**Horizontal hammer drilling rig for steel casing, with casing bed and container power pack**

**Who and why**
- Contractors who set steel casing under roads and railways that can't be dug up.
- They need to drill hard and mixed ground from a pit, with few people near the string.

**Performance**
- 120 kNm at the spindle, at 8 rpm or more; 500 kN of feed force.
- The rig must not roll over under full torque. The pit floor takes ground stakes.

**Must work with**
- Casing of 610 to 1,016 mm in 6 m lengths. The first, with hammer and bits, weighs up to 12 t; each later one, with its auger, up to 4 t.
- Augers with a 180 mm hexagon; one auger's end puts 600 kg on the spindle.
- Site air at 35 bar by a 3 inch hammer union, with a clear passage of 75 mm.

**Site**
- Pits 18 m long, whose back wall bears 250 kPa.
- Rough ground: 400 mm of height adjustment, and 80 mm to each side.
- Outdoors all year, in mud, rain and cuttings.

**Transport**
- Rig: loads for 13.6 m trailers, 2.55 m wide, 18 t at most in all.
- Power pack: craned and locked down as a 10 ft container with ISO 1161 corners, 5 t dry at most.

**Safety**
- Remote control, with emergency stops all round the rig to ISO 13849 category 3.

**Business**
- 8 a year. A middle-priced machine for its trade; reliability counts before price.
- The maker has a general steelwork and machine shop, with the usual suppliers of castings, forgings, gears, heat treatment, hydraulics, engines and electrics.

# The design

**What the ground does to the rig**

Three loads decide the structure. The feed pushes 500 kN forward on the drill axis, 1,690 mm above ground, and the pit's back wall has to return it. The torque of 120 kNm tries to roll the rig. The first casing lays 12 t on the front half.

The back wall gets a plate of 2,400 x 1,000 mm: 500 kN / 2.4 m² = 208 kPa on average. Against roll the rig has its weight: 13.4 t x 9.81 x 1.22 m, half a foot's length, gives 160 kNm. That covers 120 kNm, and the 138 kNm at stall, but narrowly. A slope sensor therefore stops the spindle at 1 degree of roll, and above 100 kNm the feet are staked through their windows. Until they are, the controller has to hold the motors to 250 bar, or 100 kNm.

**A frame and a bed, pinned together**

A rig in one piece would be 16.1 m long and would fit no 13.6 m trailer. I split it into a 10 m main frame for the rotary head and a 5.75 m casing bed in front, joined by four 60 mm pins.

The bed could stay at one height, with packers for each casing, but someone would then have to place packers under 12 t. From 610 to 1,016 mm the bed has to move by about 275 mm. So a U-shaped lift yoke slides on a fixed one and carries the bed from -50 to +380 mm. Two 80 mm cylinders pull 172 kN at 250 bar; bed and casing together weigh about 139 kN, and the front legs share that.

If the middle foot hangs free, a loaded bed puts an estimated 320 kNm on the yokes. Both are closed boxes for that reason, with plates of 35 and 30 mm set 60 mm apart.

**Frame section**

The spindle lies 545 mm above the middle of the racks, so the feed puts a couple of 500 x 0.545 = 273 kNm on the carriage and the frame. Each side of the frame is a 250 x 100 x 10 tube, a 180 x 100 x 10 tube and a 140 x 25 rail, with a section modulus of 1.2 million mm³. If one section took the whole couple, it would see 273 / 2 / 1.2 = 114 MPa, in S355. A loaded bed with the middle foot free asks more: 320 / 2 / 1.2 = 133 MPa.

**Line and level**

Three pairs of telescopic legs stand on feet 2,440 mm long. Each 90 mm cylinder pushes 159 kN at 250 bar, so a single pair exceeds the 249 kN of rig and casing. Check valves hold the load. Frame and bed slide on bronze across the three gantries, where a 63 mm cylinder each pulls with 52 kN. At a friction of 0.15 all the weight needs 37 kN, shared by three.

**Feeding over 6.5 m**

A 6 m casing, and 200 mm to draw the auger out of its socket, call for 6.2 m of travel; 6.5 m leaves some room. A cylinder behind the carriage would be over 6.5 m long when shut. With its stroke and the 2.1 m deck the frame would pass 15 m. Racks need no such length. Four planetary drives of 13.5 kNm turn pinions of 108 mm pitch radius: 4 x 13.5 / 0.108 = 500 kN. They stand in a zigzag so that their 350 mm flanges pass each other.

The carriage slides on greased bronze pads, and keepers reach under the rails. Feed and torque together lift the worst keeper with about 160 kN, or 8 MPa on its 700 x 30 mm pad. Only the far rail steers; the carriage floats on the near one, so the gauge left by welding doesn't matter. The racks lie on packing chosen after welding, to follow that rail within 0.3 mm.

**120 kNm from four pinions**

One pinion on the main wheel would carry 342 kN. Four carry 85 kN each, 712 N per mm over a 120 mm face; a single one would need a face of 480 mm for the same load. The wheel has 117 teeth of module 6, the pinions 26, a ratio of 4.5. The motors give 7,900 Nm at 345 bar, so at 300 bar 4 x 6,870 x 4.5 = 124 kNm, or about 120 after gear losses.

All four pinions sit beside or above the spindle, so their forces don't cancel. The taper roller bearing in front sees about 105 kN and the cylindrical one behind about 65 kN. A spherical roller thrust bearing takes the feed.

**Air into a turning spindle**

Air enters at the rear through a swivel, whose packing runs on a replaceable hardened sleeve. On the sleeve's end the air presses 3.5 MPa x 10,400 mm² = 36 kN, which holds it on its shoulder. The swivel has a vent between packing and oil seal, so leaking air can't reach the gears. A stay holds the air stack to the head if a hose is snagged or parts.

**Holding a new length for the weld**

The casing lies on a saddle on the frame and another on two arms ahead of the carriage. Two jaws with toothed, hardened shoes hold it down. Each casing size needs its own pair of saddles, which costs a change of bolted plates.

**Power pack and hoses**

A 180 kW diesel drives two pumps, held together to 165 kW. The main one gives 310 L/min, and 310 / (4 x 1.6 x 4.5) = 10.8 rpm. The carriage's hoses lie on the ground and climb to a boom on it, so they hang clear over the whole feed. Couplings differ by size, series and gender, so that no hose fits another service; only the two 250 bar supplies are alike, and their two returns. A control board stands in the pack, on the frame and on the carriage. Eight stop buttons and the radio console's stop lie in series in two channels.

**Making eight a year**

Eight sets don't pay for patterns or dies. The structure is sawn tube and laser- or flame-cut plate, MAG welded; sheet is folded. The gear housing could be cast, but a 160 mm plate ring welded to a back plate needs no pattern. It is stress-relieved and bored loose, then bolted to the finished carriage, so later welding can't pull its bearing seats. Gears are hobbed, case-hardened and ground; spindle and pins are turned. Cylinders, drives, motors, bearings, engine, pumps, valves and racks are bought.

**Assembly and service**

The middle and rear legs come first, then the frame, lift yoke, front legs and bed. The head is built on the carriage, which is lowered on the rails before its keepers go on. Tanks, cooler and engine go into the power pack through its open ends, in that order, and the end doors are hung last. Leg cylinders lift out at the top of the posts. Slide pads are unbolted from above, and keeper shims take up wear. A saver in the drive sub takes the auger's blows and is changed when worn.

**Check against the brief**

- Torque 120 kNm: met by the motors; the life of gears and bearings is to be tested.
- Roll: met, with staked feet above 100 kNm. At full side shift the weight alone still resists 13.4 x 9.81 x 1.12 = 147 kNm. A jam can bring the 138 at any time, so from each start the controller has to hold the main pump to 300 x 100 / 120 = 250 bar, until the operator confirms on the power pack's display that the feet are staked. The model doesn't have this limit yet; it must be programmed before release.
- Speed 8 rpm: about 9.7 expected at full torque; to be tested.
- Feed 500 kN: met at the racks, missed at the spindle under full torque, where guide friction takes up to an eighth and leaves about 440 kN. Each drive must give 13.5 x 8 / 7 = 15.4 kNm, on a flange that still passes its neighbour's; racks, guides and thrust bearing have to be worked out for the 570 kN this can push.
- Casing 610 to 1,016 mm: met by bed and yokes; the largest clears the fixed yoke by about 13 mm. Only the saddles for 813 mm are drawn so far; later lengths of any other size can't be held for the weld until its own pair is drawn. Lengths of 6 m: met.
- First casing of 12 t: lift force met while the front legs share the load; the yokes' 320 kNm to be tested.
- Later lengths of 4 t, and the 600 kg auger end: to be tested. The socket is 180 mm across the flats; its fit on the augers is to be tested.
- Air passage 75 mm: met, 77.9 at the union. 35 bar: to be tested.
- Pit 18 m: met, 16.1. Back wall 250 kPa: 208 on average, but the drill axis lies 660 mm above the plate's middle, so its top edge may press harder; to be tested. The 42 kPa to spare covers 42 x 2.4 x 1² / 6 = 17 kNm of a couple of 500 x 0.66 = 330, so the plate must reach higher; its size has to be worked out for the stronger drives' 570 kN, with the feet's share and the frame's bending.
- Adjustment: met to each side, with 100 mm. In height each leg has 500 mm, but the front pair also follows the bed: on level ground about 490 mm is left with the largest casing and 240 with the smallest, so the 400 is missed for small sizes. The front legs need 400 - 240 = 160 mm more stroke, with longer posts, inner legs and cylinders, whose buckling has to be worked out.
- Trailer: met, 10.6 m with the bed off. Width is 2,539 mm over foot and stop button, with hoses tied in; 11 mm to spare. With the legs in, the air hose's union still stands 3.10 m high, so a road limit of 4 m asks for a trailer deck of about 0.9 m.
- Rig mass 18 t: met. The estimate is 13.4 t; heavier yokes and feed drives could bring it to 15.5, which leaves 18 - 15.5 = 2.5 t for the higher back plate and the longer front legs.
- Power pack 5 t: met, 4.5 estimated. Corners: met, with ISO 1161 fittings on 2,991 x 2,438 mm, but roof lights stand 166 mm above them, so nothing can be stacked on top, and the door gear stands about 43 mm out beyond them at each end. The container's strength when craned and locked down isn't shown and has to be worked out.
- Remote control: met, by a radio console.
- Emergency stop category 3, and a year in mud and rain: to be tested.
- Price: not costed.

The model that follows has none of these five changes yet: the pressure limit for unstaked feet, the saddles for the other casing sizes, the stronger feed drives, the higher back plate and the longer front legs. All five hold up its release, because the rig would fall short of your brief.

design.py (build123d, millimetres) builds the pieces and their assembly, and ends with product, the parts list, where each made piece names the folder of its shop programs. Its other words: bodies: what moves as one, the first standing still; joins: how the copies of a body hold; joints: a tree, each at 0 in the pose drawn; loops: pins that close a linkage; couples: gears, screws, belts and cables; cables: drawn only; order: each copy with the way it comes from, and how far; show: about six seconds of the product at work; carries: the load of its use; yearly: how many are made in a year; spec: the ratings, loads, sizes and flows of such a product; drives: what moves each axis; tools: tool points with their payload; tolerances: datums, sizes and fits that matter, by piece. Part 1 of 7:

FILE: design.py
"""Horizontal hammer drilling rig for steel casing, with casing bed and container power pack."""
import math
from itertools import accumulate

from build123d import *


X, Y, Z = Vector(1, 0, 0), Vector(0, 1, 0), Vector(0, 0, 1)
SIDES, HANDS, PAIRS = (-1, 1), ("near", "far"), ("front", "middle", "rear")
STANDING = (Align.CENTER, Align.CENTER, Align.MIN)
HANGING = (Align.CENTER, Align.CENTER, Align.MAX)
AXIS_Z = 1690  # the drill axis runs along x; the rig drills toward -x
EDGE_BREAK = 0.3  # cut edges that a hand meets are dressed to this before welding and painting

# Pins and cylinders
PIN_HOLE, BED_PIN_HOLE, PIN_PLAY, PIN_RIM, PIN_HEAD = 40, 60, 0.3, 7, 8
PIN_TIP, PIN_FLOAT, PIN_SHIM_T = 5, 2.8, 2.5  # shim rings behind each circlip are chosen to the tube or welded fork as measured
CIRCLIPS = {PIN_HOLE: (37.5, 1.85, 1.75), BED_PIN_HOLE: (57, 2.15, 2)}  # DIN 471: diameter and width of the groove, thickness of the ring
LUG_GRIP, LEG_GRIP, POST_GRIP, FOOT_GRIP, WING_GRIP = 100, 150, 180, 190, 230
EYE_D, BARREL_START, RAM_PORT, GLAND_PORT, PORT_RISE = 70, 65, 110, 50, 25
LUG_T, LUG_R, LUG_BASE, LIFT_LUG_BASE, LUG_REACH, BEAM_LUG_REACH = 20, 45, 120, 150, 85, 110
LEG_RAM = dict(bore=90, rod=56, barrel=1130, stem=1150, eyes=(154, 126))  # stroke 500
SHIFT_RAM = dict(bore=63, rod=36, barrel=440, stem=420, eyes=(58, 58))  # stroke 200
LIFT_RAM = dict(bore=80, rod=45, barrel=740, stem=720, eyes=(58, 58))  # stroke 430
JAW_RAM = dict(bore=80, rod=45, barrel=380, stem=360, eyes=(188, 98))  # stroke 180

# Feet and leg gantries
STATIONS = ((-6050, -80), (0, 0), (6300, 0))  # x of each pair of legs, and its height against the middle pair
FOOT_L, FOOT_W, FOOT_TOP_W, FOOT_H, FOOT_T, FOOT_R = 2440, 540, 328, 170, 10, 25  # inside the fold
NOTCHES, NOTCH_PITCH, NOTCH_W, NOTCH_TOP_W, NOTCH_H = 5, 400, 230, 90, 125
FOOT_WINDOW, FOOT_WINDOW_PITCH = (150, 270), 440
FOOT_PLATE_T, FOOT_PIN_Z, LEG_PIN_Z = 12, 95, 280
FOOT_SLOT = 12  # upright slots for its pins let a foot lie on a cross slope of 3 degrees
POST_Y, POST_W, POST_WALL, POST_L, POST_Z, CAP_T = 1100, 180, 10, 1300, 620, 5
POST_PIN, POST_PORT, PORT_D = 1230, 1100, 50  # up the post
LEG_W, LEG_WALL, LEG_L, LEG_Z = 150, 10, 1300, 40
LEG_PAD, LEG_PAD_PLUG, LEG_PAD_ZS = (80, 4.5), (25, 9), (870, 1290)  # the legs slide on these; they are faced to suit the post as measured
CROSS_BEAM_L, CROSS_WALL, CROSS_PORT_Y = 2 * POST_Y - POST_W, 16, 950
CAP_SCREWS = [(0, s * (POST_W - POST_WALL) / 2) for s in SIDES]  # the leg cylinder comes out at the top
SOLE = (500, 1360, 20)
GUSSET, GUSSET_X = (260, 200, 12), 200
SHIFT_BLOCK, SHIFT_LINER_T, YAW_PLAY = (50, 160, 240), 6, 8  # the play beside the beam lets the frame stand 1 degree askew on a gantry
STRAP_T, STRAP_Y, STRAP_SHIM_T = 40, 350, 3  # the shims are chosen to leave 1 under the beam as rolled
STRAP_BOLTS, STRAP_DROP = (LEG_W + 2 * YAW_PLAY + SHIFT_BLOCK[0], 150), SHIFT_BLOCK[1] + STRAP_SHIM_T
SHIFT_X, SHIFT_BASE_Y, SHIFT_TIP_Y = LEG_W / 2 + BEAM_LUG_REACH, -750, -120
HOOD_W, HOOD_H, HOOD_D, HOOD_T, HOOD_Z = 120, 170, 95, 3, 1620
HOOD_WAYS = (-X, Y, -X, Y, X, X)  # a stop button on each post
PORT_SIDES = (1, 1, -1)  # along x: where the hoses leave each pair of posts
GUARD_W, GUARD_H, GUARD_D, GUARD_Z = 110, 130, 60, 940
BUTTON_HOLE, BUTTON_D, BUTTON_L, NUT_H = 22.5, 22, 42, 10  # IEC 60947-5-1
STOP_BOX, STOP_LID_T, STOP_SCREWS, STOP_WINDOW = (70, 110, 52), 3, (56, 96), 62  # each button on the rig has a sealed box behind its hood
STOP_GLANDS, STOP_GLAND_Z, STOP_CABLE_D = 24, -32, 8  # the loop comes in and leaves from below

# Main frame
FRAME_X, BEAM_L, BEAM_Y, BEAM_W, BEAM_WALL = -1390, 5000, 300, 100, 10  # two lengths a side
FRAME_Z, LOWER_H, UPPER_H, RAIL_W, RAIL_T = 805, 250, 180, 140, 25  # the rails are bright-drawn flat, EN 10278 h11
FRAME_Y, FRAME_END = BEAM_Y + BEAM_W, FRAME_X + 2 * BEAM_L
RAIL_Z = FRAME_Z + LOWER_H + UPPER_H + RAIL_T
MEMBERS, MEMBER_X, MEMBER_PITCH, MEMBER_W, MEMBER_WALL = 9, -1100, 1170, 200, 8
BEAM_VENTS = [(-15, 1645 + 55 * k) for k in range(3)]
TAIL, TAIL_Z, TAIL_GUSSET, TAIL_GUSSET_ZS = (2400, 1000, 25), 1030, (600, 760, 20), (850, 1150)  # the full feed force presses the pit's back wall with 210 kPa
END_STOP, END_STOP_Y, END_STOP_NOSE = (120, 180, 40), 350, 90  # clear of the largest casing
BUFFER_D, BUFFER_L, BUFFER_Y, BUFFER_STUD, BUFFER_SQUEEZE, OVERRUN = 40, 40, 495, 25, 8, 30  # a limit switch stops the feed within the overrun
FLAG, FLAG_Z, SWITCH_XS, SWITCH_D, SWITCH_GAP, SWITCH_TRIP = (80, 60, 10), 1205, (2450, 2550), 18, 5, 5  # the switches meet their flags 5 past each end of the feed
SHELF, SHELF_X, SHELF_Z, SHELF_BANK, SHELF_BOX = (1200, 280, 15), 1000, 830, -260, 340  # on the far side
CLEAT, CLEAT_DROP, BED_CLEATS, FRAME_CLEATS = (140, 52, 12), 25, (-4900, -4000, -3100), (1500, 2750, 4000, 5250)  # under the far beams
BANK, BANK_FOOT, BANK_BOLTS, SPOOLS = (400, 170, 190), 10, (440, 110), 12
BANK_COVER, BANK_COVER_BOLTS = (500, 250, 250, 3), (570, 150)

# Yokes
YOKE_Y, YOKE_TOP, HORN_Y, HORN_CHAMFER, YOKE_GAP, THROAT_Y, THROAT_Z = 1020, 1915, 665, 95, 60, 285, 1000
FIXED_T, FIXED_Z, FIXED_KNEE_Y, FIXED_WING_Z = 35, 760, 850, 1100  # the yokes bear 320 kNm, which a loaded bed puts on them when the middle foot hangs free
LIFT_T, LIFT_Z, LIFT_BACK_Y, YOKE_PLAY, YOKE_SIDE_PLAY = 30, 520, 1090, 1.5, 1.5
FIXED_X = FRAME_X - 2 * FIXED_T - YOKE_GAP
LIFT_BACK_X = FIXED_X - YOKE_PLAY
LIFT_X = LIFT_BACK_X - 2 * LIFT_T - YOKE_GAP
LINER_T, LINER_R, LINER_INSET, LINER_H, CLOSER_Y, CLOSER_T = 8, 20, 8, 530, 965, 30
WEB_T, WEB_H, WEB_Z, TIE_L, ROOT_WEB_Y = 20, 430, 545, 2000, 710  # they close each yoke to a box
LEDGE_Z, HORN_WEB_Z, HORN_WEB_TOP = FIXED_Z + LINER_INSET + WEB_T + WEB_H, WEB_Z + WEB_H + WEB_T, YOKE_TOP - LINER_INSET - LINER_T
FIXED_MID, LIFT_MID = (FIXED_X + FRAME_X) / 2, (LIFT_X + LIFT_BACK_X) / 2
YOKE_BAR, YOKE_KEEPER_W, YOKE_KEEPER_T, YOKE_BOLTS, YOKE_BOLT_PITCH = (60, FIXED_T + 2 * YOKE_PLAY, 1200), 95, 30, 16, 75
YOKE_LINER_T = 3  # greased bronze under the keepers
YOKE_KEEPER_X = LIFT_BACK_X + YOKE_BAR[1] + YOKE_LINER_T
YOKE_BAR_Y, YOKE_BAR_Z = YOKE_Y + YOKE_SIDE_PLAY + YOKE_BAR[0] / 2, YOKE_TOP - YOKE_BAR[2] / 2
LIFT_RAM_X, LIFT_RAM_Y, LIFT_BASE_Z, LIFT_TIP_Z = -1240, 940, 620, 1830
CONSOLE_Z, CONSOLE_T, CONSOLE_BUTTON = 1500, 6, (260, 140)

# Casing bed
BED_X, BED_L, BED_Z, BED_H, BED_WALL = -7410, 5750, 880, 250, 8
BED_RAIL, BED_RAIL_Y, BED_RAIL_WALL = (160, 60, 5390), 335, 6  # casings of 610 to 1016 lie on the rails, clear of yoke, ribs and nose plate
BED_TOP = BED_Z + BED_H + BED_RAIL[1]
RIBS, RIB_X, RIB_PITCH, RIB_T = 4, -5025, 810, 20
BED_PIN_X, BED_PIN_Z, BED_PIN_PITCH, EAR_T, EAR_Y = -1830, 680, 325, 25, 362
NOSE_T, NOSE_Z, SKIRT_T = 25, 520, 12
SKIRT_STEP, SKIRT_RAKE = ((230, -270), (300, -225)), (160, 200)
SKIRT_HEEL = (STATIONS[0][0] - BED_X + 600, FRAME_Z + STATIONS[0][1] - BED_Z)
HOOK_L, HOOK_RAKE = 1200, ((-430, 215), (-200, 40))
POCKET, POCKET_WALL, POCKET_X, POCKET_PLAY = (300, 150, 1260), 8, -6660, 1
POCKET_BOLTS = [(x, y) for y in (-560, 560) for x in (-110, 0, 110)]
BED_FLANGE_W, LASHING_AT, LASHING_LUG = 60, (-2500, 1010), (55, 240)

# Casing clamp
CLAMP_X, WING_T, JAW_T = -635, 20, 25
PIVOT_Y, PIVOT_Z, JAW_TAIL, JAW_BASE, JAW_NOSE = 720, 1410, (130, 155), (80, -480), (-590, 235)  # from the pivot, outward and up
WING_OUT, WING_CLOSER = 400, (380, 10)
HUB_D, HUB_L, BUSH_D, BUSH_L, BUSH_FIT = 80, 188, 44, 50, 0.08
SHOE_MODULE, SHOE_TEETH, SHOE_ROWS, SHOE_GROOVE, SHOE_SCREWS = 3, 31, 3, (84, 8), [(0, 22), (22, 0)]
SHOE_L = LEG_GRIP - 2 * JAW_T
CASING_D, SADDLE_T, SADDLE_DROP, BEARER_H, BEARER_DROP = 813, 25, 610, 265, 525  # below the drill axis; each size of casing, 610 to 1016, has its pair of saddles
SADDLE_WAIST, SADDLE_SHOULDER = (225, -450), (290, -400)  # on the carriage it passes between the racks
SADDLE_BOLTS = [(y, 40 - SADDLE_DROP) for y in (-150, 0, 150)]
REST_X, REST_H = 1165, 115  # the second saddle rides ahead of the deck

# Carriage and feed
FEED_RANGE = (-1700, 4800)
PAD, PAD_Y, PAD_SCREWS = (400, 100, 14), 370, [(x, y) for x in (-170, -95) for y in (-25, 25)]  # bolted from above, to be changed in place
DECK_X, DECK_L, DECK_W, DECK_T, FENDER_T = 1520, 2100, 1290, 25, 20
DECK_Z = RAIL_Z + PAD[2]
DECK_TOP = DECK_Z + DECK_T
PAD_NIPPLE, GREASE_GROOVE, WIPER_T, WIPER_SQUEEZE = (-132, 0), (70, 10, 2), 5, 0.5
WIPER_STRIP, WIPER_DROP, WIPER_PITCH = (11, 3), 6, 70  # each wiper is screwed to the outer end of its pad, under the deck, and comes out with it
GUIDE, GUIDE_PLAY, KEEPER_PAD_PITCH = (60, 60, 850), 0.5, 210
KEEPER_W, KEEPER_T, KEEPER_BOLTS, KEEPER_PITCH = 120, 25, 8, KEEPER_PAD_PITCH / 2
KEEPER_PAD, KEEPER_PAD_BOLTS, SHIM_T, KEEPER_PAD_Y = (700, 30, 15), 4, 5, 423  # under the rails; the shims are chosen at assembly, and take up wear
# Only the far rail steers: two short pairs of side pads grip its drawn width, and the carriage floats on the near one, whatever gauge and bow the welding leaves
SIDE_PAD, SIDE_PAD_BOLTS, SIDE_PAD_X = (180, 30, 15), 2, 2.5 * KEEPER_PITCH
GUIDE_Y = BEAM_Y + RAIL_W + GUIDE_PLAY + SIDE_PAD[2] + 2 * SHIM_T + GUIDE[0] / 2
GUIDE_XS = (DECK_X + GUIDE[2] / 2, DECK_X + DECK_L - GUIDE[2] / 2)
PAD_XS = (DECK_X + 220, DECK_X + DECK_L - 220)
RACK_MODULE, RACK_TEETH, RACK_H, RACK_W, RACK_Z, FEED_TEETH = 12, 200, 55, 100, 1095, 18
RACK_LENGTHS, RACK_PACKING = 4, (5, 120, 1880)  # chosen along each length after the frame is welded, so that both racks follow the far rail's edge within 0.3
RACK_PITCH = math.pi * RACK_MODULE
RACK_L = RACK_TEETH * RACK_PITCH
FEED_X, FEED_STEP = 2750, 6 * RACK_PITCH  # the four drives stand in a zigzag, so that their flanges pass each other
FEED_SPOTS = [(FEED_X + (2 * pair + (s < 0)) * FEED_STEP, s) for pair in (0, 1) for s in SIDES]
RACK_X = FEED_X - 49 * RACK_PITCH
FEED_Y = BEAM_Y - RACK_PACKING[0] - RACK_H + RACK_MODULE - RACK_MODULE * FEED_TEETH / 2
FEED_SPIGOT, FEED_FLANGE, FEED_FLANGE_T, FEED_PCD, FEED_BOLTS, FEED_PORT, FEED_DRIVE_L, WASHER_T = 250, 350, 20, 314, 12, (90, 410), 500, 10
BACKLASH, FEED_BACKLASH, FEED_ECCENTRIC = 0.4, 0.6, 1.5  # a feed drive is turned from bolt to bolt on its eccentric spigot to set its mesh
SPLINE_MINOR, SPLINE_MAJOR, SPLINE_W, SPLINES = 72, 82, 12, 10  # ISO 14, 10 x 72 x 82
DECK_BANK = (2760, 435)
SWITCH_Y, SWITCH_L = FLAG[1] / 2 - BEAM_Y, DECK_TOP - FLAG_Z - FLAG[2] - SWITCH_GAP
BOX, BOX_WALL, BOX_X, BOX_Y, BOX_BOLT_PITCH, LID_T, LID_INSET, CABLE_PORT = (480, 240, 100), 2, 2880, -535, 300, 4, 24, (0, -130, 60)
PLUGS = dict(supply=(-47.5, 27), valves=(20, 24.5), lamp=(44.5, 24.5), inputs=(-36, -31), stop=(-11.5, -31), bus=(19.5, -31), encoders=(42, -31))  # on the board
BOARD, BOARD_SCREWS, STANDOFF_H = (130, 80, 1.6), [(x, y) for x in (-59, 0, 59) for y in (-34, 34)], 12
RELAY, RELAY_AT, TERMINALS, TERMINALS_AT, SLOPE_SENSOR, SLOPE_AT = (96, 45, 70), (140, -70), (96, 40, 30), (140, 60), (70, 45, 30), (-140, -70)  # beside the board
RELAY_PITCH, RELAY_FOOT = 108, 2
RELAY_SCREWS = [(x + s * RELAY_PITCH / 2, y) for x, y in (RELAY_AT, TERMINALS_AT, SLOPE_AT) for s in SIDES]

# Rotary head
HEAD_Y, HEAD_SHOULDER, HEAD_TOP_Y, HEAD_TOP, COVER_TOP = 630, 240, 390, 590, 557  # about the drill axis
HEAD_BOTTOM = DECK_TOP - AXIS_Z
CASE_X, CASE_T, COVER_T, BACK_T, CHEEK_L, CHEEK_T, MOTOR_HOOD_T = 1740, 160, 60, 60, 380, 30, 4
BACK_X = CASE_X + CASE_T
MOTOR_X = BACK_X + BACK_T
HOOD_BOLT_Z, HOOD_BOLT_PITCH, CHEEK_TOP = 170, 200, HEAD_SHOULDER - 10
SEAT_T, SEAT_THROAT, SEAT_CLEAR, SEAT_WASHER = 50, (480, -100), 5, (25, 44, 4)  # the gearbox is bolted to a seat on the deck
SEAT_BOLTS = [(s * y, z) for s in SIDES for y, z in ((555, 185), (555, -185), (430, -220), (250, -220), (120, -330))]
FOOT_BOLTS, FOOT_SHIM = (80, 1160), (150, 320, 2)  # from under the deck, through shims chosen to the gap
COVER_BOLTS = [(s * y, z) for s in SIDES for y, z in ((140, -366), (290, -326), (430, -226), (580, -100), (580, 140), (455, 335), (315, 522), (105, 525))]
TOOLING_HOLES = [(s * y, z) for s in SIDES for y, z in ((560, -320), (595, 220), (380, 540))]  # through case and back plate; they also vent the weld
DOWELS, DOWEL_D, DOWEL_L, DOWEL_OUT = [(-580, 20), (580, 20)], 25, 100, 58  # they lead the cover before it meets a bearing
JACKING_HOLES = [(s * y, z) for s in SIDES for y, z in ((385, 428), (505, -163))]  # cover bolts push the cover off here
THREAD_SINK = 1  # the cover's threads that stay open are countersunk
SIGHT_GLASS, DRAIN_PLUG, BREATHER, SENSOR_AT = (375, 320), (0, -345), (0, 450), (0, 350)  # the oil stands up to the upper pinions' bearings
MODULE, WHEEL_TEETH, PINION_TEETH, WHEEL_W, PINION_W = 6, 117, 26, 120, 130  # 4.5 to 1
PRESSURE_ANGLE, CENTRES = 25, MODULE * (WHEEL_TEETH + PINION_TEETH) / 2
MOTOR_ANGLES, MOTOR_PCD, MOTOR_BOLTS, MOTOR_D, MOTOR_BODY, MOTOR_L = (0, 60, 120, 180), 280, 6, 320, 135, 270
FRONT_BEARING, THRUST_BEARING, REAR_BEARING, PINION_BEARING = (220, 300, 51), (200, 280, 48), (160, 240, 38), (110, 170, 28)
FRONT_SEAL, REAR_SEAL, PACKING, LOCK_NUT, SLEEVE = (210, 240, 15), (140, 170, 15), (140, 170, 30), (150, 195, 24), (140, 175)
SLEEVE_SEAT, SLEEVE_FIT, SLEEVE_ROOT = (100, 60), 0.08, 0.5  # in the spindle's rear end
PACKING_DEPTH, PACKING_GAP, BEARING_SHIM_T = 45, 0.3, 3  # the sleeve runs 10 past the packing
COLLAR_D, COLLAR_T, PILOT_D, PILOT_L, PILOT_PLAY = 274, 22, 250, 12, 0.02  # the main wheel is centred on a ground pilot at each face
WHEEL_HOLES = (480, 8)  # circle and count; it is lifted by these
END_PLAY, SEAT_FIT, BORE_FIT = 0.5, 0.06, 0.02  # the turning rings sit tight, n6; the standing ones slide into their bores, H7
FRONT_BORE, THRUST_BORE, REAR_BORE, PINION_BORE = (bearing[1] + BORE_FIT for bearing in (FRONT_BEARING, THRUST_BEARING, REAR_BEARING, PINION_BEARING))
HUB_MODULE, HUB_TEETH, NOSE_TEETH, HUB_PLAY = 6, 38, 32, 0.4  # involute splines on the spindle
SPINDLE_X, AIR_BORE, NECK_D, NECK_R = 1450, 80, 176, 12
SPINDLE_STEPS = dict(nose=(HUB_MODULE * (NOSE_TEETH + 2), 125), neck=(NECK_D, 70), seal=(FRONT_SEAL[0], 45), front=(FRONT_BEARING[0] + SEAT_FIT, FRONT_BEARING[2]), shoulder=(252, 7),
                     collar=(264, 12), pilot=(PILOT_D - PILOT_PLAY, PILOT_L - 1), relief=(202, 46), hub=(HUB_MODULE * (HUB_TEETH + 2), 51), thrust=(THRUST_BEARING[0] + SEAT_FIT, 74),
                     rear=(REAR_BEARING[0] + SEAT_FIT, 51), undercut=(146, 6), thread=(LOCK_NUT[0], 22))
SPACER_STEPS = ((212, 6), (190, 7))
SPINDLE_AT = dict(zip([*SPINDLE_STEPS, "end"], accumulate((length for _, length in SPINDLE_STEPS.values()), initial=0)))
SUB_X, SUB_D, SUB_L, SUB_MOUTH, SUB_SKIRT = 1230, 260, 400, (225, 50), (212, 55)
AUGER_HEX, HEX_LEAD, SUB_CHAMBER = 180, 18, (214, 20)  # across the flats of the augers' hexagon couplings
SAVER_D, SAVER_SEAT, SAVER_FIT = 170, (120, 25), 0.08
SUB_PIN_Y, SUB_PIN_Z, SUB_PIN_L, SUB_WAIST, AIR_SOCKET = 90, 55, 136, (34, 16), (100, 25)  # a pair of pins, one on each side of the spindle's nose
AUGER_PIN_Z, AUGER_PIN_GRIP, COTTER_Z, COTTER_HOLE, COTTER_WIRE = 90, 228, 211, 4.5, 4
SPIGOT_L, SPIGOT_PLAY = 10, 0.1
CARRIER_D, CARRIER_T, CARRIER_PCD, CARRIER_BOLTS, SEAL_DEPTH = 420, 40, 365, 12, 27
HOUSING_D, HOUSING_T, HOUSING_PCD, HOUSING_BOLTS, HOUSING_BORE = 400, 60, 345, 10, 220
CARRIER_SPIGOT = SPIGOT_L - BEARING_SHIM_T
CARRIER_BORES = ((276, 5), (FRONT_SEAL[1], SEAL_DEPTH), (FRONT_SEAL[0] + 4, CARRIER_T + CARRIER_SPIGOT))  # diameter and depth
REAR_X = MOTOR_X - SPIGOT_L + SPACER_STEPS[1][1]
REAR_SEAT = MOTOR_X + HOUSING_T - REAR_X
SWIVEL_X, SWIVEL_D, SWIVEL_L, SWIVEL_FLANGE, SWIVEL_PCD, SWIVEL_BOLTS = MOTOR_X + HOUSING_T, 230, 180, (294, 20), 268, 6
AIR_D, AIR_WALL, AIR_R, AIR_RUN, AIR_RISE, AIR_VALVE_L = 101.6, 11, 205, 165, 425, 120
PIPE_FLANGE, VALVE_FLANGE = (SWIVEL_D, 20, 200, 14), (200, 25, 160, 18)  # diameter, thickness, bolt circle and holes; the valve's is EN 1092-1 DN 80 PN 40
FLANGE_BOLTS, GASKET_T, INJECTOR_Z, INJECTOR_D, INJECTOR_L, RELIEF_Z = 8, 2, 310, 27, 100, 400
AIR_PIPE_X, VALVE_JOINT = SWIVEL_X + SWIVEL_L + GASKET_T + PIPE_FLANGE[1], GASKET_T + VALVE_FLANGE[1]
AIR_X, AIR_VALVE_Z = AIR_PIPE_X + AIR_RUN + AIR_R, AXIS_Z + AIR_R + AIR_RISE + VALVE_JOINT
NECK_RISE, NECK_TURN, NECK_END, NECK_SLEEVE = 575, 70, 110, (114, 110)
UNION_D, UNION_BORE, REDUCER_L, REDUCER_LANDS = 88.9, 77.9, 45, (18, 7)  # 3 inch pipe, schedule 40
STAY_T, STAY_W, STAY_TIP, STAY_PLAY, STAY_CAP_PITCH = 15, 720, (240, 100), 1, 180  # it holds the stack against a snagged or parted hose
STAY_BOLTS = [(y, 0) for y in (-320, -220, 220, 320)]
SLING_EYE, SLING_AT = (60, 90), 1100  # behind the boom: the compressors' hose is slung from it, so that the union carries no drag

# Braces and hose boom
BRACE_T, BRACE_W, BRACE_KNEES = 60, 120, ((435, 790), (1155, 375))
KEEL, KEEL_NOTCH = (1860, 230, 25), (130, 20)  # under the deck, between the feed pinions; its weld stops beside each drive
MAST_X, MAST_Y, MAST_W, MAST_WALL, MAST_L, KNEE_L, KNEE_ANGLE = 2710, -400, 100, 6, 1630, 300, 45
BOOM_L, BOOM_SWEEP, HOSE_REACH = 1470, 15, 290  # the hoses hang clear of the rear post and foot over the whole feed
BOOM_HEAD, HANGER_T, HANGER_DROP, HANGER_EYE, TAPPED_PAD = (120, 150), 12, 130, 170, (60, 60, 15)

# Power pack: sizes run from the near corner between the service side and the cargo doors
PACK_AT, PACK_W, PACK_L, PACK_H = (1900, -5960, 0), 2438, 2991, 2591
FITTING = (162, 178, 118)  # ISO 1161
PILLAR_W, PILLAR_WALL, SIDE_FACE = 160, 5, 12
END_FACE = FITTING[1] - PILLAR_W
SIDE_L, END_L = PACK_L - 2 * FITTING[1], PACK_W - 2 * FITTING[0]
SILL_H, SILL_T, SILL_Z = 160, 8, 5
FORK, FORK_WALL, FORK_PITCH, FLOOR_Z, FLOOR_T = (350, 100), 5, 1470, 135, 10
FLOOR_TOP = FLOOR_Z + FLOOR_T
EAVE_Z, TOP_RAIL, END_RAIL_W, END_RAIL_Y, TUBE_WALL = 2585, (80, 50), 120, 85, 4
LINTEL_Z, HEADER_Z = 2505, EAVE_Z - END_RAIL_W
JAMB, JAMB_YS = (100, 50), (228, 1622)
PANEL_T, PANEL_R, ROOF_DEPTH, WALL_DEPTH, VALLEY, WALL_INSET = 2, 3, 25, 36, 45, 12
ROOF_Y, ROOF_X, ROOF_MARGIN = FITTING[1], SIDE_FACE + 15, 65  # the roof lies on the top rails, seal-welded all round, and its valleys run out over them
SIDE_PANELS, PANEL_WAVES = 3, 4
ROOF_W, ROOF_L, ROOF_Z = 800, PACK_W - 2 * ROOF_X, LINTEL_Z + TOP_RAIL[1]
ROOF_RIB_W, ROOF_STRIP, ROOF_POST, CREST_Z = SIDE_L - 3 * ROOF_W, (50, 5), (40, 40, 45), ROOF_Z + ROOF_DEPTH + PANEL_T
DOOR_T, DOOR_R, DOOR_FLANGE, DOOR_GAP, DOOR_Z = 3, 4, 30, 5, 175
LOUVRE_Y, NICHE_Y = JAMB_YS[0] + JAMB[0] / 2, JAMB_YS[1] + JAMB[0] / 2  # hinge lines
LOUVRE_W, LOUVRE_H = JAMB_YS[1] - JAMB_YS[0] - JAMB[0] - 2 * DOOR_GAP, LINTEL_Z - DOOR_GAP - DOOR_Z
NICHE_W, LOW_DOOR_H, HATCH_H = PACK_L - FITTING[1] - NICHE_Y - 2 * DOOR_GAP, 755, 1560
LOW_DOOR_OPEN, HATCH_OPEN, HATCH_Z = 76, 81, LINTEL_Z - DOOR_GAP - HATCH_H
SLATS, SLAT_PITCH, SLAT_Z, SLAT_L, GRILLE_W, GRILLE_BAR = 32, 52, 610, 1190, 555, 40
LATCH_HOLE, LATCH_EDGE, LATCH_SLATS, PANEL_PLAY = 100, 115, (1, 21), 0.6
HINGE_R, HINGE_L, HINGE_LEAF = 10, 80, 45
CARGO_HINGE_STAND = 30  # from the door to its pins: swung right back, it leaves room for its handle retainers
CARGO_W, CARGO_Z = (PACK_W - 2 * FITTING[0] + 2 - 3 * DOOR_GAP) / 2, FLOOR_Z + DOOR_GAP
CARGO_H, STILE, DOOR_RAIL_H = HEADER_Z - DOOR_GAP - CARGO_Z, (60, 50), 100
ROD_XS, ROD_D, ROD_STAND, CAM_PITCH = (-690, -200, 200, 690), 34, 35, HEADER_Z - FLOOR_Z + END_RAIL_W
HANDLE, HANDLE_ZS, HANDLE_CRANK = (310, 10, 32), (-230, -350), (50, 160)  # it drops from its hub to its catch
CATCH, CATCH_X, CATCH_PIVOT, CATCH_EYE, CATCH_PLAY = (30, 5), 250, 38, -50, 0.5
SKIN_STAND = ROD_STAND + (STILE[1] - WALL_DEPTH - PANEL_T) / 2  # from a bar's axis to the door's skin
CATCH_Z, DOOR_SEAL, SEAL_SQUEEZE = SKIN_STAND + HANDLE[1] / 2 + CATCH_PLAY, (25, 7), 0.3
STRUT_HATCH_Z, STRUT_FOOT, STRUT_EYE, STRUT_TUBE, STRUT_ROD, DOOR_STOP = 2300, (110, 1800), 12, 360, 355, (20, 15)
NICHE_X, NICHE_T, NICHE_DEPTH, NICHE_CLEAR = 350, 3, 275, NICHE_W - 26
NICHE_MID = NICHE_Y + DOOR_GAP + NICHE_W / 2
CONTROL, CONTROL_AT, CABINET, CABINET_AT = (420, 420, 145), (2530, 1810), (440, 690, 150), (2540, 1085)
DISPLAY, DISPLAY_CUT, DISPLAY_SCREWS, DISPLAY_AT = (270, 150), (220, 130), (245, 110), (0, 75)
BUTTONS, CONTROL_STOP = [(55 * k - 105, -50) for k in range(5)] + [(50 * k - 35, -125) for k in range(3)], (-105, -125)
LID_LOCKS = [(165, y) for y in (-145, 145)]
GAUGES, GAUGE_HOLE = [(2190, 1490), (2035, 1490), (2190, 1340), (2035, 1340), (1900, 1420)], 100
GAUGE_L, GAUGE_STEM = 45, (20, 25)
TEST_POINTS = [(y, 1245) for y in (2190, 2035, 1945)]
COUPLINGS, COUPLING_L, COUPLING_TAIL = [(y, z) for z in (980, 780, 470) for y in (2250, 2110, 1970)], 80, 50
# Thread, sleeve and nipple. To ISO 4413 no hose fits another service's outlet: sizes and series differ, pressure leaves by sockets and oil comes back by plugs
MAIN_COUPLING, SMALL_COUPLING, LEAKAGE_COUPLING, WATER_COUPLING, CLAW_COUPLING = (48, 64, 48), (36, 48, 36), (BUTTON_D, 32, 24), (36, 42, 30), (36, 60, 40)
COUPLING_THREADS = [size[0] for size in [MAIN_COUPLING] * 2 + [SMALL_COUPLING] * 4 + [LEAKAGE_COUPLING, WATER_COUPLING, CLAW_COUPLING]]
SOCKETS, SOCKET_L, ROOF_SOCKET_X, TERMINAL_Z = [(2180, 620), (2040, 620)], 40, 250, 20
RADIO, RADIO_AT, CRADLE_T = (320, 200, 150), (2560, 380), 4  # behind the low door
CRADLE_BOLT_Y = -RADIO[1] / 2 - 20
# The machinery in the container
ENGINE_AT, ENGINE_FEET, MOUNT_H, CRANK_H, ENGINE_L, PUMP_PCD = (1080, 925), (760, 640), 50, 380, 1100, 228
COOLER_AT, COOLER, COOLER_BOLTS = (250, 925), (340, 1150, 2000), (200, 1210)
FAN_X, FAN_RISE, SHROUD_D, SHROUD_L = -620, 520, 920, 60
TANK, TANK_T, TANK_ATS, TANK_BOLTS, TANK_PORT, TANK_FLOOR_T = (800, 500, 1200), 4, ((880, 2560), (2100, 2340)), (870, 300), 120, 10  # an aisle lies between them
TANK_COCK, TANK_DRAIN, FUEL_COCK_L, OIL_COCK_L, TANK_CAP_BOLTS, UNIT_FOOT = (100, 100), (-70, 18), 100, 230, 170, 15
OIL_PORT_Z, FILTER_AT, TANK_BAFFLE, STRAINER = 150, (-230, 100), (350, 1100), (150, 280)  # oil goes from the filter round the baffle's edge to the strainer
LEAKAGE_PIPE, LEAKAGE_ATS, LEAKAGE_RISE = (33.7, 3.2, 760), [(-300, -140), (-150, -140)], 50  # the case drains end under the oil, beside the filter
CLEAN_OUT, CLEAN_OUT_Z, CLEAN_OUT_BOLTS = (360, 440), 260, (400, 12)  # toward the aisle; both sides of the baffle are reached through it
CLEAN_RING_T, CLEAN_GASKET_T, CLEAN_SQUEEZE, CLEAN_COVER_T = 15, 3, 0.5, 6
BATTERY, BATTERY_AT, BATTERY_BOLTS = (510, 220, 220), (1650, 315), 540
POLE_X, POLE_PITCH, ISOLATOR, ISOLATOR_AT, ISOLATOR_BOLTS = -200, 140, (150, 110, 200), (1210, 210), 190
WATER_PUMP_AT, OILER_AT, UNIT_BOLTS = (1400, 1800), (2200, 330), (300, 200)
EXHAUST_X, EXHAUST_Y, EXHAUST_D, EXHAUST_WALL, EXHAUST_Z, EXHAUST_L = 1190, ROOF_Y + ROOF_W + ROOF_RIB_W / 2, 88.9, 3, 1770, 910
TURBO_Z, BELLOWS_L, CLIP_W, ROOF_COLLAR, COLLAR_BOLTS = 1020, 150, 90, (240, 140, 6), [(-95, 0), (95, 0)]
UPSTAND, RAIN_SKIRT = (108, 3, 35), (129, 2, 28)  # diameter, wall and height; the collar's skirt hangs over the upstand round the roof's hole
SILENCER_Z = FLOOR_TOP + MOUNT_H + TURBO_Z + BELLOWS_L


# Sketch shapes


class Outline(BaseSketchObject):
    """A face through corners (x, y), or (x, y, radius) where they are rounded."""

    def __init__(self, *corners, mode=Mode.ADD):
        face = Face(Wire.make_polygon([corner[:2] for corner in corners]))
        for x, y, *radius in corners:
            if radius:
                face = face.fillet_2d(radius[0], [face.vertices().sort_by_distance((x, y, 0))[0]])
        super().__init__(face if face.normal_at().Z > 0 else -face, mode=mode)


class Strip(Outline):
    """The section of a folded sheet: it lies to the left of the line through the points."""

    def __init__(self, points, thickness, radius):
        ways = [(Vector(b) - Vector(a)).normalized() for a, b in zip(points, points[1:])]
        right, left = [], []
        for point, a, b in zip(points, ways[:1] + ways, ways + ways[-1:]):
            other = Vector(point) + Z.cross(a + b) * (thickness / (1 + a.dot(b)))
            turn = a.cross(b).Z
            right.append((*point, radius + thickness * (turn > 0)) if abs(turn) > 1e-9 else point)
            left.append((other.X, other.Y, radius + thickness * (turn < 0)) if abs(turn) > 1e-9 else (other.X, other.Y))
        super().__init__(*right, *left[::-1])


class Teeth(BaseSketchObject):
    """The outline of an involute wheel, with a tooth on +x."""

    def __init__(self, module, count, backlash=BACKLASH, tip=1, pressure_angle=20, mode=Mode.ADD):
        lines, edges = flanks(module, count, backlash, tip, pressure_angle), []
        for line, following in zip(lines, lines[1:] + lines[:1]):
            a, b = Vector(line[-1]), Vector(following[0])
            edges += [Edge.make_spline([Vector(p) for p in line]), Edge.make_three_point_arc(a, (a + b).normalized() * a.length, b)]
        super().__init__(Face(Wire(edges)), mode=mode)


class Splines(BaseSketchObject):
    """Straight-sided splines to ISO 14; the shaft takes the play."""

    def __init__(self, play=0, mode=Mode.ADD):
        ribs = [Face.make_rect(SPLINE_MAJOR - 8 * play, SPLINE_W - play).rotate(Axis.Z, 360 * k / SPLINES) for k in range(SPLINES // 2)]
        super().__init__(Face(Wire.make_circle((SPLINE_MINOR - play) / 2)).fuse(*ribs).clean().face(), mode=mode)


def polar(radius, degrees):
    return radius * math.cos(math.radians(degrees)), radius * math.sin(math.radians(degrees))


def circle_of(diameter, count, first=0):
    return [polar(diameter / 2, first + 360 * k / count) for k in range(count)]


def bolts_of(flange):
    return circle_of(flange[2], FLANGE_BOLTS, 180 / FLANGE_BOLTS)


def row(pitch, count):
    return [pitch * (k - (count - 1) / 2) for k in range(count)]


def corners_of(size, centre=(0, 0)):
    return [(centre[0] + x, centre[1] + y) for x in row(size[0], 2) for y in row(size[1], 2)]


def both_halves(*corners):
    return [*corners, *((-x, *rest) for x, *rest in corners[::-1] if x)]


def flanks(module, count, backlash=0, tip=1, pressure_angle=20, steps=7, root_steps=5):
    """Points on each flank of a wheel, in turn round it: the fillet that the hob's rounded tip leaves, then the involute."""
    pitch, angle, nose, depth = module * count / 2, math.radians(pressure_angle), 0.2 * module, 1.05 * module
    half, side = (math.pi / 2 - backlash / module) / count, []

    def fillet_point(share):
        run = share * depth / math.tan(angle)
        cut = Vector(run, pitch - depth) + Vector(run, -depth).normalized() * nose
        return cut.length, half + (run + depth * math.tan(angle) + nose / math.cos(angle)) / pitch - math.atan(cut.X / cut.Y)

    for k in range(steps + 1):
        radius = fillet_point(1)[0] * (1 - k / steps) + (pitch + tip * module) * k / steps
        roll = math.acos(pitch * math.cos(angle) / radius)
        side.append((radius, half + math.tan(angle) - angle - math.tan(roll) + roll))
    side = [fillet_point((k / root_steps) ** 1.3) for k in range(root_steps)] + side
    return [[polar(r, 360 * k / count + way * math.degrees(a)) for r, a in side[::-way]] for k in range(count) for way in (-1, 1)]


def hub_splines(count):
    """The broached bore that takes one of the spindle's splines."""
    return [point for line in flanks(HUB_MODULE, count, tip=1.1, steps=3, root_steps=0) for point in line]


def stepped(steps, start=0, lead=1):
    """Corners (radius, z) of a run of (diameter, length) steps, with a lead-in on each open edge; lead is negative in a bore."""
    corners, open_end = [], [(0 if lead > 0 else math.inf, 0)]
    for before, (d, length), after in zip([*open_end, *steps], steps, [*steps[1:], *open_end]):
        r, end = d / 2, start + length
        corners += [(r - lead, start), (r, start + abs(lead))] if (d - before[0]) * lead > 0 else [(r, start)]
        corners += [(r, end - abs(lead)), (r - lead, end)] if (d - after[0]) * lead > 0 else [(r, end)]
        start = end
    return corners


# Broken edges


def sharp_edges(part, smallest_hole):
    """The sharp outside edges of a cut piece, with the mouths of holes from that diameter up."""
    normals = {}
    for face in part.faces():
        for edge in face.edges():
            if not edge.is_closed or round(edge.length / math.pi) >= smallest_hole:
                normals.setdefault(edge, []).append(face.normal_at(edge @ 0.5))
    return [edge for edge, ways in normals.items() if ways[0].cross(ways[-1]).dot(edge % 0.5) > 0.75]


def edges_broken(as_cut, smallest_hole=20):
    """Adds the edge break as a piece's last feature; as_cut gives the piece as it leaves the machines."""
    def dressed():
        with BuildPart() as piece:
            add(as_cut())
            chamfer(sharp_edges(piece.part, smallest_hole), EDGE_BREAK)
        return piece.part

    dressed.as_cut = as_cut
    return dressed


def outline_broken(as_cut):
    """For the gearbox's plates, whose holes are filled by bolts, dowels and bearings."""
    return edges_broken(as_cut, math.inf)


# Bodies that several pieces start from


def turned(outside, bore=(), start=0, lead=1):
    end = start + sum(length for _, length in outside)
    with BuildPart() as piece:
        with BuildSketch(Plane.XZ):
            Outline(*stepped(outside, start, lead), *(stepped(bore, start, -lead)[::-1] if bore else [(0, end), (0, start)]))
        revolve(axis=Axis.Z)
    return piece.part


def box_tube(width, height, wall, length, mitres=(0, 0)):
    """A hollow section along z; a mitre lengthens the +x side."""
    with BuildPart() as piece:
        with BuildSketch(Plane.XY.offset(-width)):
            RectangleRounded(width, height, 2 * wall)
            RectangleRounded(width - 2 * wall, height - 2 * wall, wall, mode=Mode.SUBTRACT)
        extrude(amount=length + 2 * width)
        split(bisect_by=Plane.XY.rotated((0, mitres[0], 0)))
        split(bisect_by=Plane((0, 0, length), z_dir=Z.rotate(Axis.Y, -mitres[1])), keep=Keep.BOTTOM)
    return piece.part


def flat_bar(width, height, length):
    with BuildPart() as piece:
        Box(width, height, length, align=STANDING)
    return piece.part


def ring(bore, outside, width):
    with BuildPart() as piece:
        Cylinder(outside / 2, width, align=STANDING)
        Hole(bore / 2)
    return piece.part


def lug(reach, base):
    with BuildPart() as piece:
        with BuildSketch():
            Outline((-reach, -base / 2), (LUG_R, -LUG_R, 40), (LUG_R, LUG_R, 40), (-reach, base / 2))
            Circle(PIN_HOLE / 2, mode=Mode.SUBTRACT)
        extrude(amount=LUG_T)
    return piece.part


def pin(grip, hole=PIN_HOLE):
    groove_d, groove_w, _ = CIRCLIPS[hole]
    with BuildPart() as piece:
        add(turned([(hole + 2 * PIN_RIM, PIN_HEAD), (hole - PIN_PLAY, grip + PIN_FLOAT + groove_w + PIN_TIP)], start=-PIN_HEAD))
        with Locations((0, 0, grip + PIN_FLOAT)):
            add(ring(groove_d, hole, groove_w), mode=Mode.SUBTRACT)
    return piece.part


# Pins


def make_lug_pin():
    return pin(LUG_GRIP)


def make_leg_pin():
    return pin(LEG_GRIP)


def make_post_pin():
    return pin(POST_GRIP)


def make_foot_pin():
    return pin(FOOT_GRIP)


def make_bed_pin():
    return pin(POST_GRIP, BED_PIN_HOLE)


def make_wing_pin():
    return pin(WING_GRIP)


# Feet and leg gantries


@edges_broken
def make_foot():
    with BuildPart() as piece:
        with BuildSketch():
            Strip([(-FOOT_W / 2, 0), (-FOOT_TOP_W / 2, FOOT_H), (FOOT_TOP_W / 2, FOOT_H), (FOOT_W / 2, 0)], FOOT_T, FOOT_R)
        extrude(amount=FOOT_L / 2, both=True)
        for s in SIDES:  # teeth
            with BuildSketch(Plane((s * FOOT_W / 2, 0, 0), x_dir=-s * Z, z_dir=(s * FOOT_H, (FOOT_W - FOOT_TOP_W) / 2, 0))):
                with GridLocations(NOTCH_PITCH, 0, NOTCHES, 1):
                    Outline(*both_halves((NOTCH_W / 2, 0), (NOTCH_TOP_W / 2, NOTCH_H, 15)))
            extrude(amount=2 * FOOT_T, both=True, mode=Mode.SUBTRACT)
        with BuildSketch(Plane.XZ.offset(-FOOT_H)):
            with GridLocations(0, FOOT_WINDOW_PITCH, 1, 4):
                RectangleRounded(*FOOT_WINDOW, 20)
            with GridLocations(0, 2 * POST_Y, 1, 2):
                RectangleRounded(LEG_W + 10, FOOT_GRIP - 2 * FOOT_PLATE_T - 1, 15)
        extrude(amount=-FOOT_T, mode=Mode.SUBTRACT)
    return piece.part


@edges_broken
def make_foot_plate():
    with BuildPart() as piece:
        with BuildSketch():
            Outline(*both_halves((150, 30, 10), (180, 0), (FOOT_W / 2, 0), (FOOT_TOP_W / 2, FOOT_H, FOOT_R + 5)))
            with Locations((0, FOOT_PIN_Z + FOOT_SLOT / 2)):
                SlotCenterToCenter(FOOT_SLOT, PIN_HOLE, rotation=90, mode=Mode.SUBTRACT)
        extrude(amount=FOOT_PLATE_T)
    return piece.part


@edges_broken
def make_inner_leg():
    with BuildPart() as piece:
        add(box_tube(LEG_W, LEG_W, LEG_WALL, LEG_L))
        with BuildSketch(Plane.XZ):
            with Locations((0, FOOT_PIN_Z - LEG_Z), (0, LEG_PIN_Z - LEG_Z)):
                Circle(PIN_HOLE / 2)
        extrude(amount=LEG_W, both=True, mode=Mode.SUBTRACT)
        with BuildSketch(Plane.XZ, Plane.YZ), Locations(*[(0, z - LEG_Z) for z in LEG_PAD_ZS]):
            Circle(LEG_PAD_PLUG[0] / 2)
        extrude(amount=LEG_W, both=True, mode=Mode.SUBTRACT)
    return piece.part


def make_leg_pad():
    return turned([LEG_PAD, (LEG_PAD_PLUG[0] + BUSH_FIT, LEG_PAD_PLUG[1])], start=-LEG_PAD[1])


@edges_broken
def make_post():
    with BuildPart() as piece:
        add(box_tube(POST_W, POST_W, POST_WALL, POST_L))
        with BuildSketch(Plane.YZ), Locations((0, POST_PIN)):
            Circle(PIN_HOLE / 2)
        extrude(amount=POST_W, both=True, mode=Mode.SUBTRACT)
        with BuildSketch(Plane.YZ), Locations((0, POST_PORT)):  # the hoses leave here
            Circle(PORT_D / 2)
        extrude(amount=POST_W, mode=Mode.SUBTRACT)
        with Locations((0, 0, POST_L)), Locations(*CAP_SCREWS):
            Hole(5 / 2, 16)
    return piece.part


def make_post_cap():
    with BuildPart() as piece:
        with BuildSketch():
            RectangleRounded(POST_W + 4, POST_W + 4, 2 * POST_WALL + 2)
            with Locations(*CAP_SCREWS):
                Circle(6 / 2, mode=Mode.SUBTRACT)
        extrude(amount=CAP_T)
    return piece.part


def make_cross_beam():
    with BuildPart() as piece:
        add(box_tube(LEG_W, LEG_W, CROSS_WALL, CROSS_BEAM_L))
        with BuildSketch(Plane.XZ), Locations((0, CROSS_BEAM_L / 2)):  # vent and drain
            Circle(5)
        extrude(amount=LEG_W, mode=Mode.SUBTRACT)
        with BuildSketch(Plane.XZ), Locations((0, CROSS_BEAM_L / 2)), GridLocations(0, 2 * CROSS_PORT_Y, 1, 2):  # the stop loop runs through the beam
            Circle(10)
        extrude(amount=-LEG_W, mode=Mode.SUBTRACT)
    return piece.part


def make_shift_lug():
    return lug(LUG_REACH, LUG_BASE)


def make_beam_lug():
    return lug(BEAM_LUG_REACH, LUG_BASE)


def stop_holes():
    """The button reaches through a window, and its box is screwed on behind."""
    with BuildSketch() as holes:
        Circle(STOP_WINDOW / 2)
        with GridLocations(*STOP_SCREWS, 2, 2):
            Circle(6 / 2)
    return holes.sketch


def make_stop_hood():
    with BuildPart() as piece:
        with BuildSketch():
            Strip(both_halves((-HOOD_W / 2, 0), (-HOOD_W / 2, HOOD_D)), HOOD_T, DOOR_R)
        extrude(amount=HOOD_H / 2, both=True)
        with BuildSketch(Plane.XZ.offset(-HOOD_D)):
            add(stop_holes())
        extrude(amount=-HOOD_T, mode=Mode.SUBTRACT)
    return piece.part


def make_hose_guard():
    with BuildPart() as piece:
        with BuildSketch():
            Strip(both_halves((-GUARD_W / 2, 0), (-GUARD_W / 2, GUARD_D)), HOOD_T, DOOR_R)
        extrude(amount=GUARD_H / 2, both=True)
    return piece.part


@edges_broken
def make_sole_plate():
    with BuildPart() as piece:
        with BuildSketch():
            RectangleRounded(*SOLE[:2], 20)
        extrude(amount=SOLE[2])
    return piece.part


def make_sole_gusset():
    with BuildPart() as piece:
        with BuildSketch():
            Outline((25, 0), (GUSSET[0], 0), (GUSSET[0], 25), (25, GUSSET[1]), (0, GUSSET[1]), (0, 25))
        extrude(amount=GUSSET[2])
    return piece.part


@edges_broken
def make_shift_block():
    width, depth, length = SHIFT_BLOCK
    with BuildPart() as piece:
        Box(width, length, depth, align=HANGING)
        with GridLocations(0, STRAP_BOLTS[1], 1, 2):
            Hole(24 / 2, 52)
    return piece.part


def make_strap_shim():
    with BuildPart() as piece:
        Box(SHIFT_BLOCK[0], SHIFT_BLOCK[2], STRAP_SHIM_T, align=STANDING)
        with GridLocations(0, STRAP_BOLTS[1], 1, 2):
            Hole(26 / 2)
    return piece.part


def make_beam_strap():
    with BuildPart() as piece:
        Box(STRAP_BOLTS[0] + SHIFT_BLOCK[0], SHIFT_BLOCK[2], STRAP_T, align=HANGING)
        with GridLocations(*STRAP_BOLTS, 2, 2):
            Hole(26 / 2)
    return piece.part

def make_shift_liner():
    """Lies greased over or under the cross beam; its four ears hold it between the blocks."""
    with BuildPart() as piece:
        with BuildSketch():
            RectangleRounded(STRAP_BOLTS[0], SHIFT_BLOCK[2] + 60, 8)
            with GridLocations(STRAP_BOLTS[0], 0, 2, 1):
                Rectangle(SHIFT_BLOCK[0] + 1, SHIFT_BLOCK[2] + 1, mode=Mode.SUBTRACT)
        extrude(amount=SHIFT_LINER_T)
    return piece.part


# Main frame


def make_lower_beam():
    with BuildPart() as piece:
        add(box_tube(BEAM_W, LOWER_H, BEAM_WALL, BEAM_L))
        with BuildSketch(Plane.YZ), Locations(*BEAM_VENTS):
            Circle(12.5)
        extrude(amount=-BEAM_W, mode=Mode.SUBTRACT)
    return piece.part


def make_upper_beam():
    return box_tube(BEAM_W, UPPER_H, BEAM_WALL, BEAM_L)


def make_rail():
    return flat_bar(RAIL_W, RAIL_T, BEAM_L)


def make_rack_packing():
    return flat_bar(*RACK_PACKING)


def make_cross_member():
    with BuildPart() as piece:
        add(box_tube(MEMBER_W, MEMBER_W, MEMBER_WALL, 2 * BEAM_Y))
        with BuildSketch(Plane.XZ), Locations((0, BEAM_Y)):  # vent and drain
            Circle(5)
        extrude(amount=MEMBER_W, mode=Mode.SUBTRACT)
    return piece.part


@edges_broken
def make_tail_plate():
    """Bears the feed force on the pit's back wall; the nose plate bears the pull-back on its front wall."""
    with BuildPart() as piece:
        with BuildSketch():
            RectangleRounded(*TAIL[:2], 50)
            with Locations(*[(s * FRAME_Y, TAIL[1] / 2 - 70) for s in SIDES]):  # lifting eyes
                Circle(25, mode=Mode.SUBTRACT)
        extrude(amount=TAIL[2])
    return piece.part


@edges_broken
def make_tail_gusset():
    length, width, thickness = TAIL_GUSSET
    with BuildPart() as piece:
        with BuildSketch():
            Outline((25, 0), (length, 0), (length, 25), (25, width), (0, width), (0, 25))
        extrude(amount=thickness)
    return piece.part


def make_end_stop():
    """Lies flat on the rail. Its nose meets the deck's edge once the buffer beside it is squeezed by a fifth."""
    length, width, thickness = END_STOP
    nose = BUFFER_L - BUFFER_SQUEEZE
    with BuildPart() as piece:
        with BuildSketch():
            Outline((-length, 0), (nose, 0), (nose, END_STOP_NOSE), (0, END_STOP_NOSE, 10), (0, width), (-length, width))
        extrude(amount=thickness)
        with Locations(Plane((0, BUFFER_Y - END_STOP_Y, thickness / 2), z_dir=X)):
            Hole(10 / 2, BUFFER_STUD + 5)
    return piece.part


def make_switch_flag():
    return flat_bar(FLAG[0], FLAG[2], FLAG[1])


def make_hose_cleat():
    # Cleats and hangers are lined with a rubber edge strip, which is left out
    with BuildPart() as piece:
        with BuildSketch():
            Outline(*both_halves((CLEAT[0] / 2, -CLEAT[1], 15), (CLEAT[0] / 2, 0)))
            with Locations((0, -CLEAT_DROP)):
                RectangleRounded(CLEAT[0] - 20, 30, 10, mode=Mode.SUBTRACT)
        extrude(amount=CLEAT[2])
    return piece.part


@edges_broken
def make_valve_shelf():
    with BuildPart() as piece:
        with BuildSketch():
            RectangleRounded(*SHELF[:2], 10)
        extrude(amount=SHELF[2])
        with Locations(*corners_of(BANK_BOLTS, (SHELF_BANK, 0)), *corners_of(BANK_COVER_BOLTS, (SHELF_BANK, 0))):
            Hole(10 / 2)
        with Locations((SHELF_BOX, 0)), GridLocations(BOX_BOLT_PITCH, 0, 2, 1):
            Hole(11 / 2)
    return piece.part


@edges_broken
def make_valve_cover():
    length, width, height, t = BANK_COVER
    with BuildPart() as piece:
        with BuildSketch():
            Strip(both_halves((-length / 2 - 60, 0), (-length / 2, 0), (-length / 2, height)), t, DOOR_R)
        extrude(amount=width / 2, both=True)
        with BuildSketch(Plane.XZ), GridLocations(*BANK_COVER_BOLTS, 2, 2):
            Circle(12 / 2)
        extrude(amount=-t, mode=Mode.SUBTRACT)
    return piece.part


# Yokes


def horn(half_width, shoulder_z, base_z):
    """One horn of a yoke plate and the throat beside it, above the plate's lower edge."""
    corners = [(half_width, YOKE_TOP), (HORN_Y + HORN_CHAMFER, YOKE_TOP, 40), (HORN_Y, YOKE_TOP - HORN_CHAMFER, 40), (HORN_Y, shoulder_z, 100), (THROAT_Y, shoulder_z, 20), (225, THROAT_Z, 130)]
    return [(y, z - base_z, *radius) for y, z, *radius in corners]


@edges_broken
def make_fixed_yoke_plate():
    rise, knee = FIXED_WING_Z - FIXED_Z, FIXED_KNEE_Y + LINER_INSET
    with BuildPart() as piece:
        with BuildSketch():
            Outline(*both_halves((knee, 0, 60), (knee, rise, 60), (YOKE_Y, rise), *horn(YOKE_Y, RAIL_Z, FIXED_Z)))  # the lift arms rise in its notches
        extrude(amount=FIXED_T)
    return piece.part


def lift_yoke_plate(half_width):
    with BuildPart() as piece:
        with BuildSketch():
            Outline(*both_halves((half_width, 0), *horn(half_width, BED_TOP, LIFT_Z)))
            with Locations(*both_halves((850, YOKE_TOP - LIFT_Z - 75), (HORN_Y + 50, YOKE_TOP - LIFT_Z - 190), (830, 50))):  # shackle holes
                Circle(25 / 2, mode=Mode.SUBTRACT)
        extrude(amount=LIFT_T)
    return piece.part


@edges_broken
def make_yoke_face():
    return lift_yoke_plate(YOKE_Y)


@edges_broken
def make_yoke_back():
    with BuildPart() as piece:
        add(lift_yoke_plate(LIFT_BACK_Y))
        with Locations((0, YOKE_BAR_Z - LIFT_Z)), GridLocations(2 * YOKE_BAR_Y, YOKE_BOLT_PITCH, 2, YOKE_BOLTS):
            Hole(24 / 2)
    return piece.part


def horn_liner(end_y):
    with BuildPart() as piece:
        with BuildSketch():
            Strip([(end_y - HORN_Y - LINER_INSET, 0), (HORN_CHAMFER, 0), (0, -HORN_CHAMFER), (0, -LINER_H)], LINER_T, LINER_R)
        extrude(amount=YOKE_GAP)
    return piece.part


def make_lift_horn_liner():
    return horn_liner(YOKE_Y)


def make_fixed_horn_liner():
    return horn_liner(CLOSER_Y + CLOSER_T / 2)


def make_yoke_closer():
    return flat_bar(YOKE_GAP, CLOSER_T, HORN_WEB_TOP - FIXED_WING_Z)


def make_yoke_heel():
    """Fills the fixed yoke between sill and closer, where the keeper pulls hardest."""
    return flat_bar(YOKE_GAP, CLOSER_Y - CLOSER_T / 2 - FIXED_KNEE_Y, LEDGE_Z - FIXED_WING_Z)


def make_yoke_web():
    return flat_bar(YOKE_GAP, WEB_T, WEB_H)


def make_horn_web():
    return flat_bar(YOKE_GAP, WEB_T, HORN_WEB_TOP - HORN_WEB_Z)


@edges_broken
def make_yoke_tie():
    return flat_bar(YOKE_GAP, WEB_T, TIE_L)


def make_yoke_ledge():
    return flat_bar(YOKE_GAP, WEB_T, CLOSER_Y - CLOSER_T / 2 - BEAM_Y)


def make_yoke_sill():
    with BuildPart() as piece:
        with BuildSketch():
            Strip([(BEAM_Y, 0), (FIXED_KNEE_Y, 0), (FIXED_KNEE_Y, WEB_T + WEB_H)], WEB_T, 2.5 * WEB_T)
        extrude(amount=YOKE_GAP)
    return piece.part


@edges_broken
def make_yoke_side():
    bevel = LIFT_BACK_Y - YOKE_Y
    with BuildPart() as piece:
        with BuildSketch():
            Strip([(0, 0), (bevel, bevel), (bevel + 90, bevel)], LINER_T, LINER_R)
        extrude(amount=(YOKE_TOP - LIFT_Z) / 2, both=True)
    return piece.part


def make_yoke_guide():
    with BuildPart() as piece:
        Box(*YOKE_BAR)
        with BuildSketch(Plane.XZ), GridLocations(0, YOKE_BOLT_PITCH, 1, YOKE_BOLTS):
            Circle(25 / 2)
        extrude(amount=YOKE_BAR[1], both=True, mode=Mode.SUBTRACT)
    return piece.part


def yoke_strip(thickness):
    with BuildPart() as piece:
        with BuildSketch(), Locations(((YOKE_BAR[0] - YOKE_KEEPER_W) / 2, 0)):
            RectangleRounded(YOKE_KEEPER_W, YOKE_BAR[2], 10)
        extrude(amount=thickness)
        with GridLocations(0, YOKE_BOLT_PITCH, 1, YOKE_BOLTS):
            Hole(25 / 2)
    return piece.part


@edges_broken
def make_yoke_keeper():
    return yoke_strip(YOKE_KEEPER_T)


def make_yoke_liner():
    return yoke_strip(YOKE_LINER_T)


def make_lift_lug():
    return lug(LIFT_RAM_X - FRAME_X, LIFT_LUG_BASE)


@edges_broken
def make_lift_arm():
    return lug(LIFT_RAM_X - LIFT_BACK_X, LIFT_LUG_BASE)


@edges_broken
def make_yoke_ear():
    reach = LIFT_X - BED_PIN_X
    with BuildPart() as piece:
        with BuildSketch():
            Outline((reach, -140), (reach, 490), (-170, 490, 30), (-170, -140, 110))
            with Locations((0, 0), (0, BED_PIN_PITCH)):
                Circle(BED_PIN_HOLE / 2, mode=Mode.SUBTRACT)
        extrude(amount=EAR_T)
    return piece.part


@edges_broken
def make_console_rack():
    """Two eyed uprights with a rail for the radio console, over the panel of a stop button."""
    width, height, bar, rail_z = 315, 650, 85, 410
    with BuildPart() as piece:
        with BuildSketch():
            Outline((0, 0), (width, 0, 40), (width, height, 40), (width - bar, height, 40), (width - bar, rail_z, 5), (bar, rail_z, 5), (bar, height, 40), (0, height, 40))
            with Locations((width / 2, rail_z - 110)):
                RectangleRounded(width - 2 * bar, 160, 10, mode=Mode.SUBTRACT)
            with Locations((bar / 2, height - 50), (width - bar / 2, height - 50)):
                Circle(18, mode=Mode.SUBTRACT)
            with Locations(CONSOLE_BUTTON):
                add(stop_holes(), mode=Mode.SUBTRACT)
        extrude(amount=CONSOLE_T)
    return piece.part


# Casing bed


def make_bed_beam():
    with BuildPart() as piece:
        add(box_tube(BEAM_W, BED_H, BED_WALL, BED_L))
        with BuildSketch(Plane.YZ), Locations((0, BED_PIN_X - BED_X)):
            Circle(BED_PIN_HOLE / 2)
        extrude(amount=BEAM_W, both=True, mode=Mode.SUBTRACT)
        with BuildSketch(Plane.YZ), Locations((-50, 80), (-50, 290)):  # vents
            Circle(10)
        extrude(amount=BEAM_W, both=True, mode=Mode.SUBTRACT)
    return piece.part
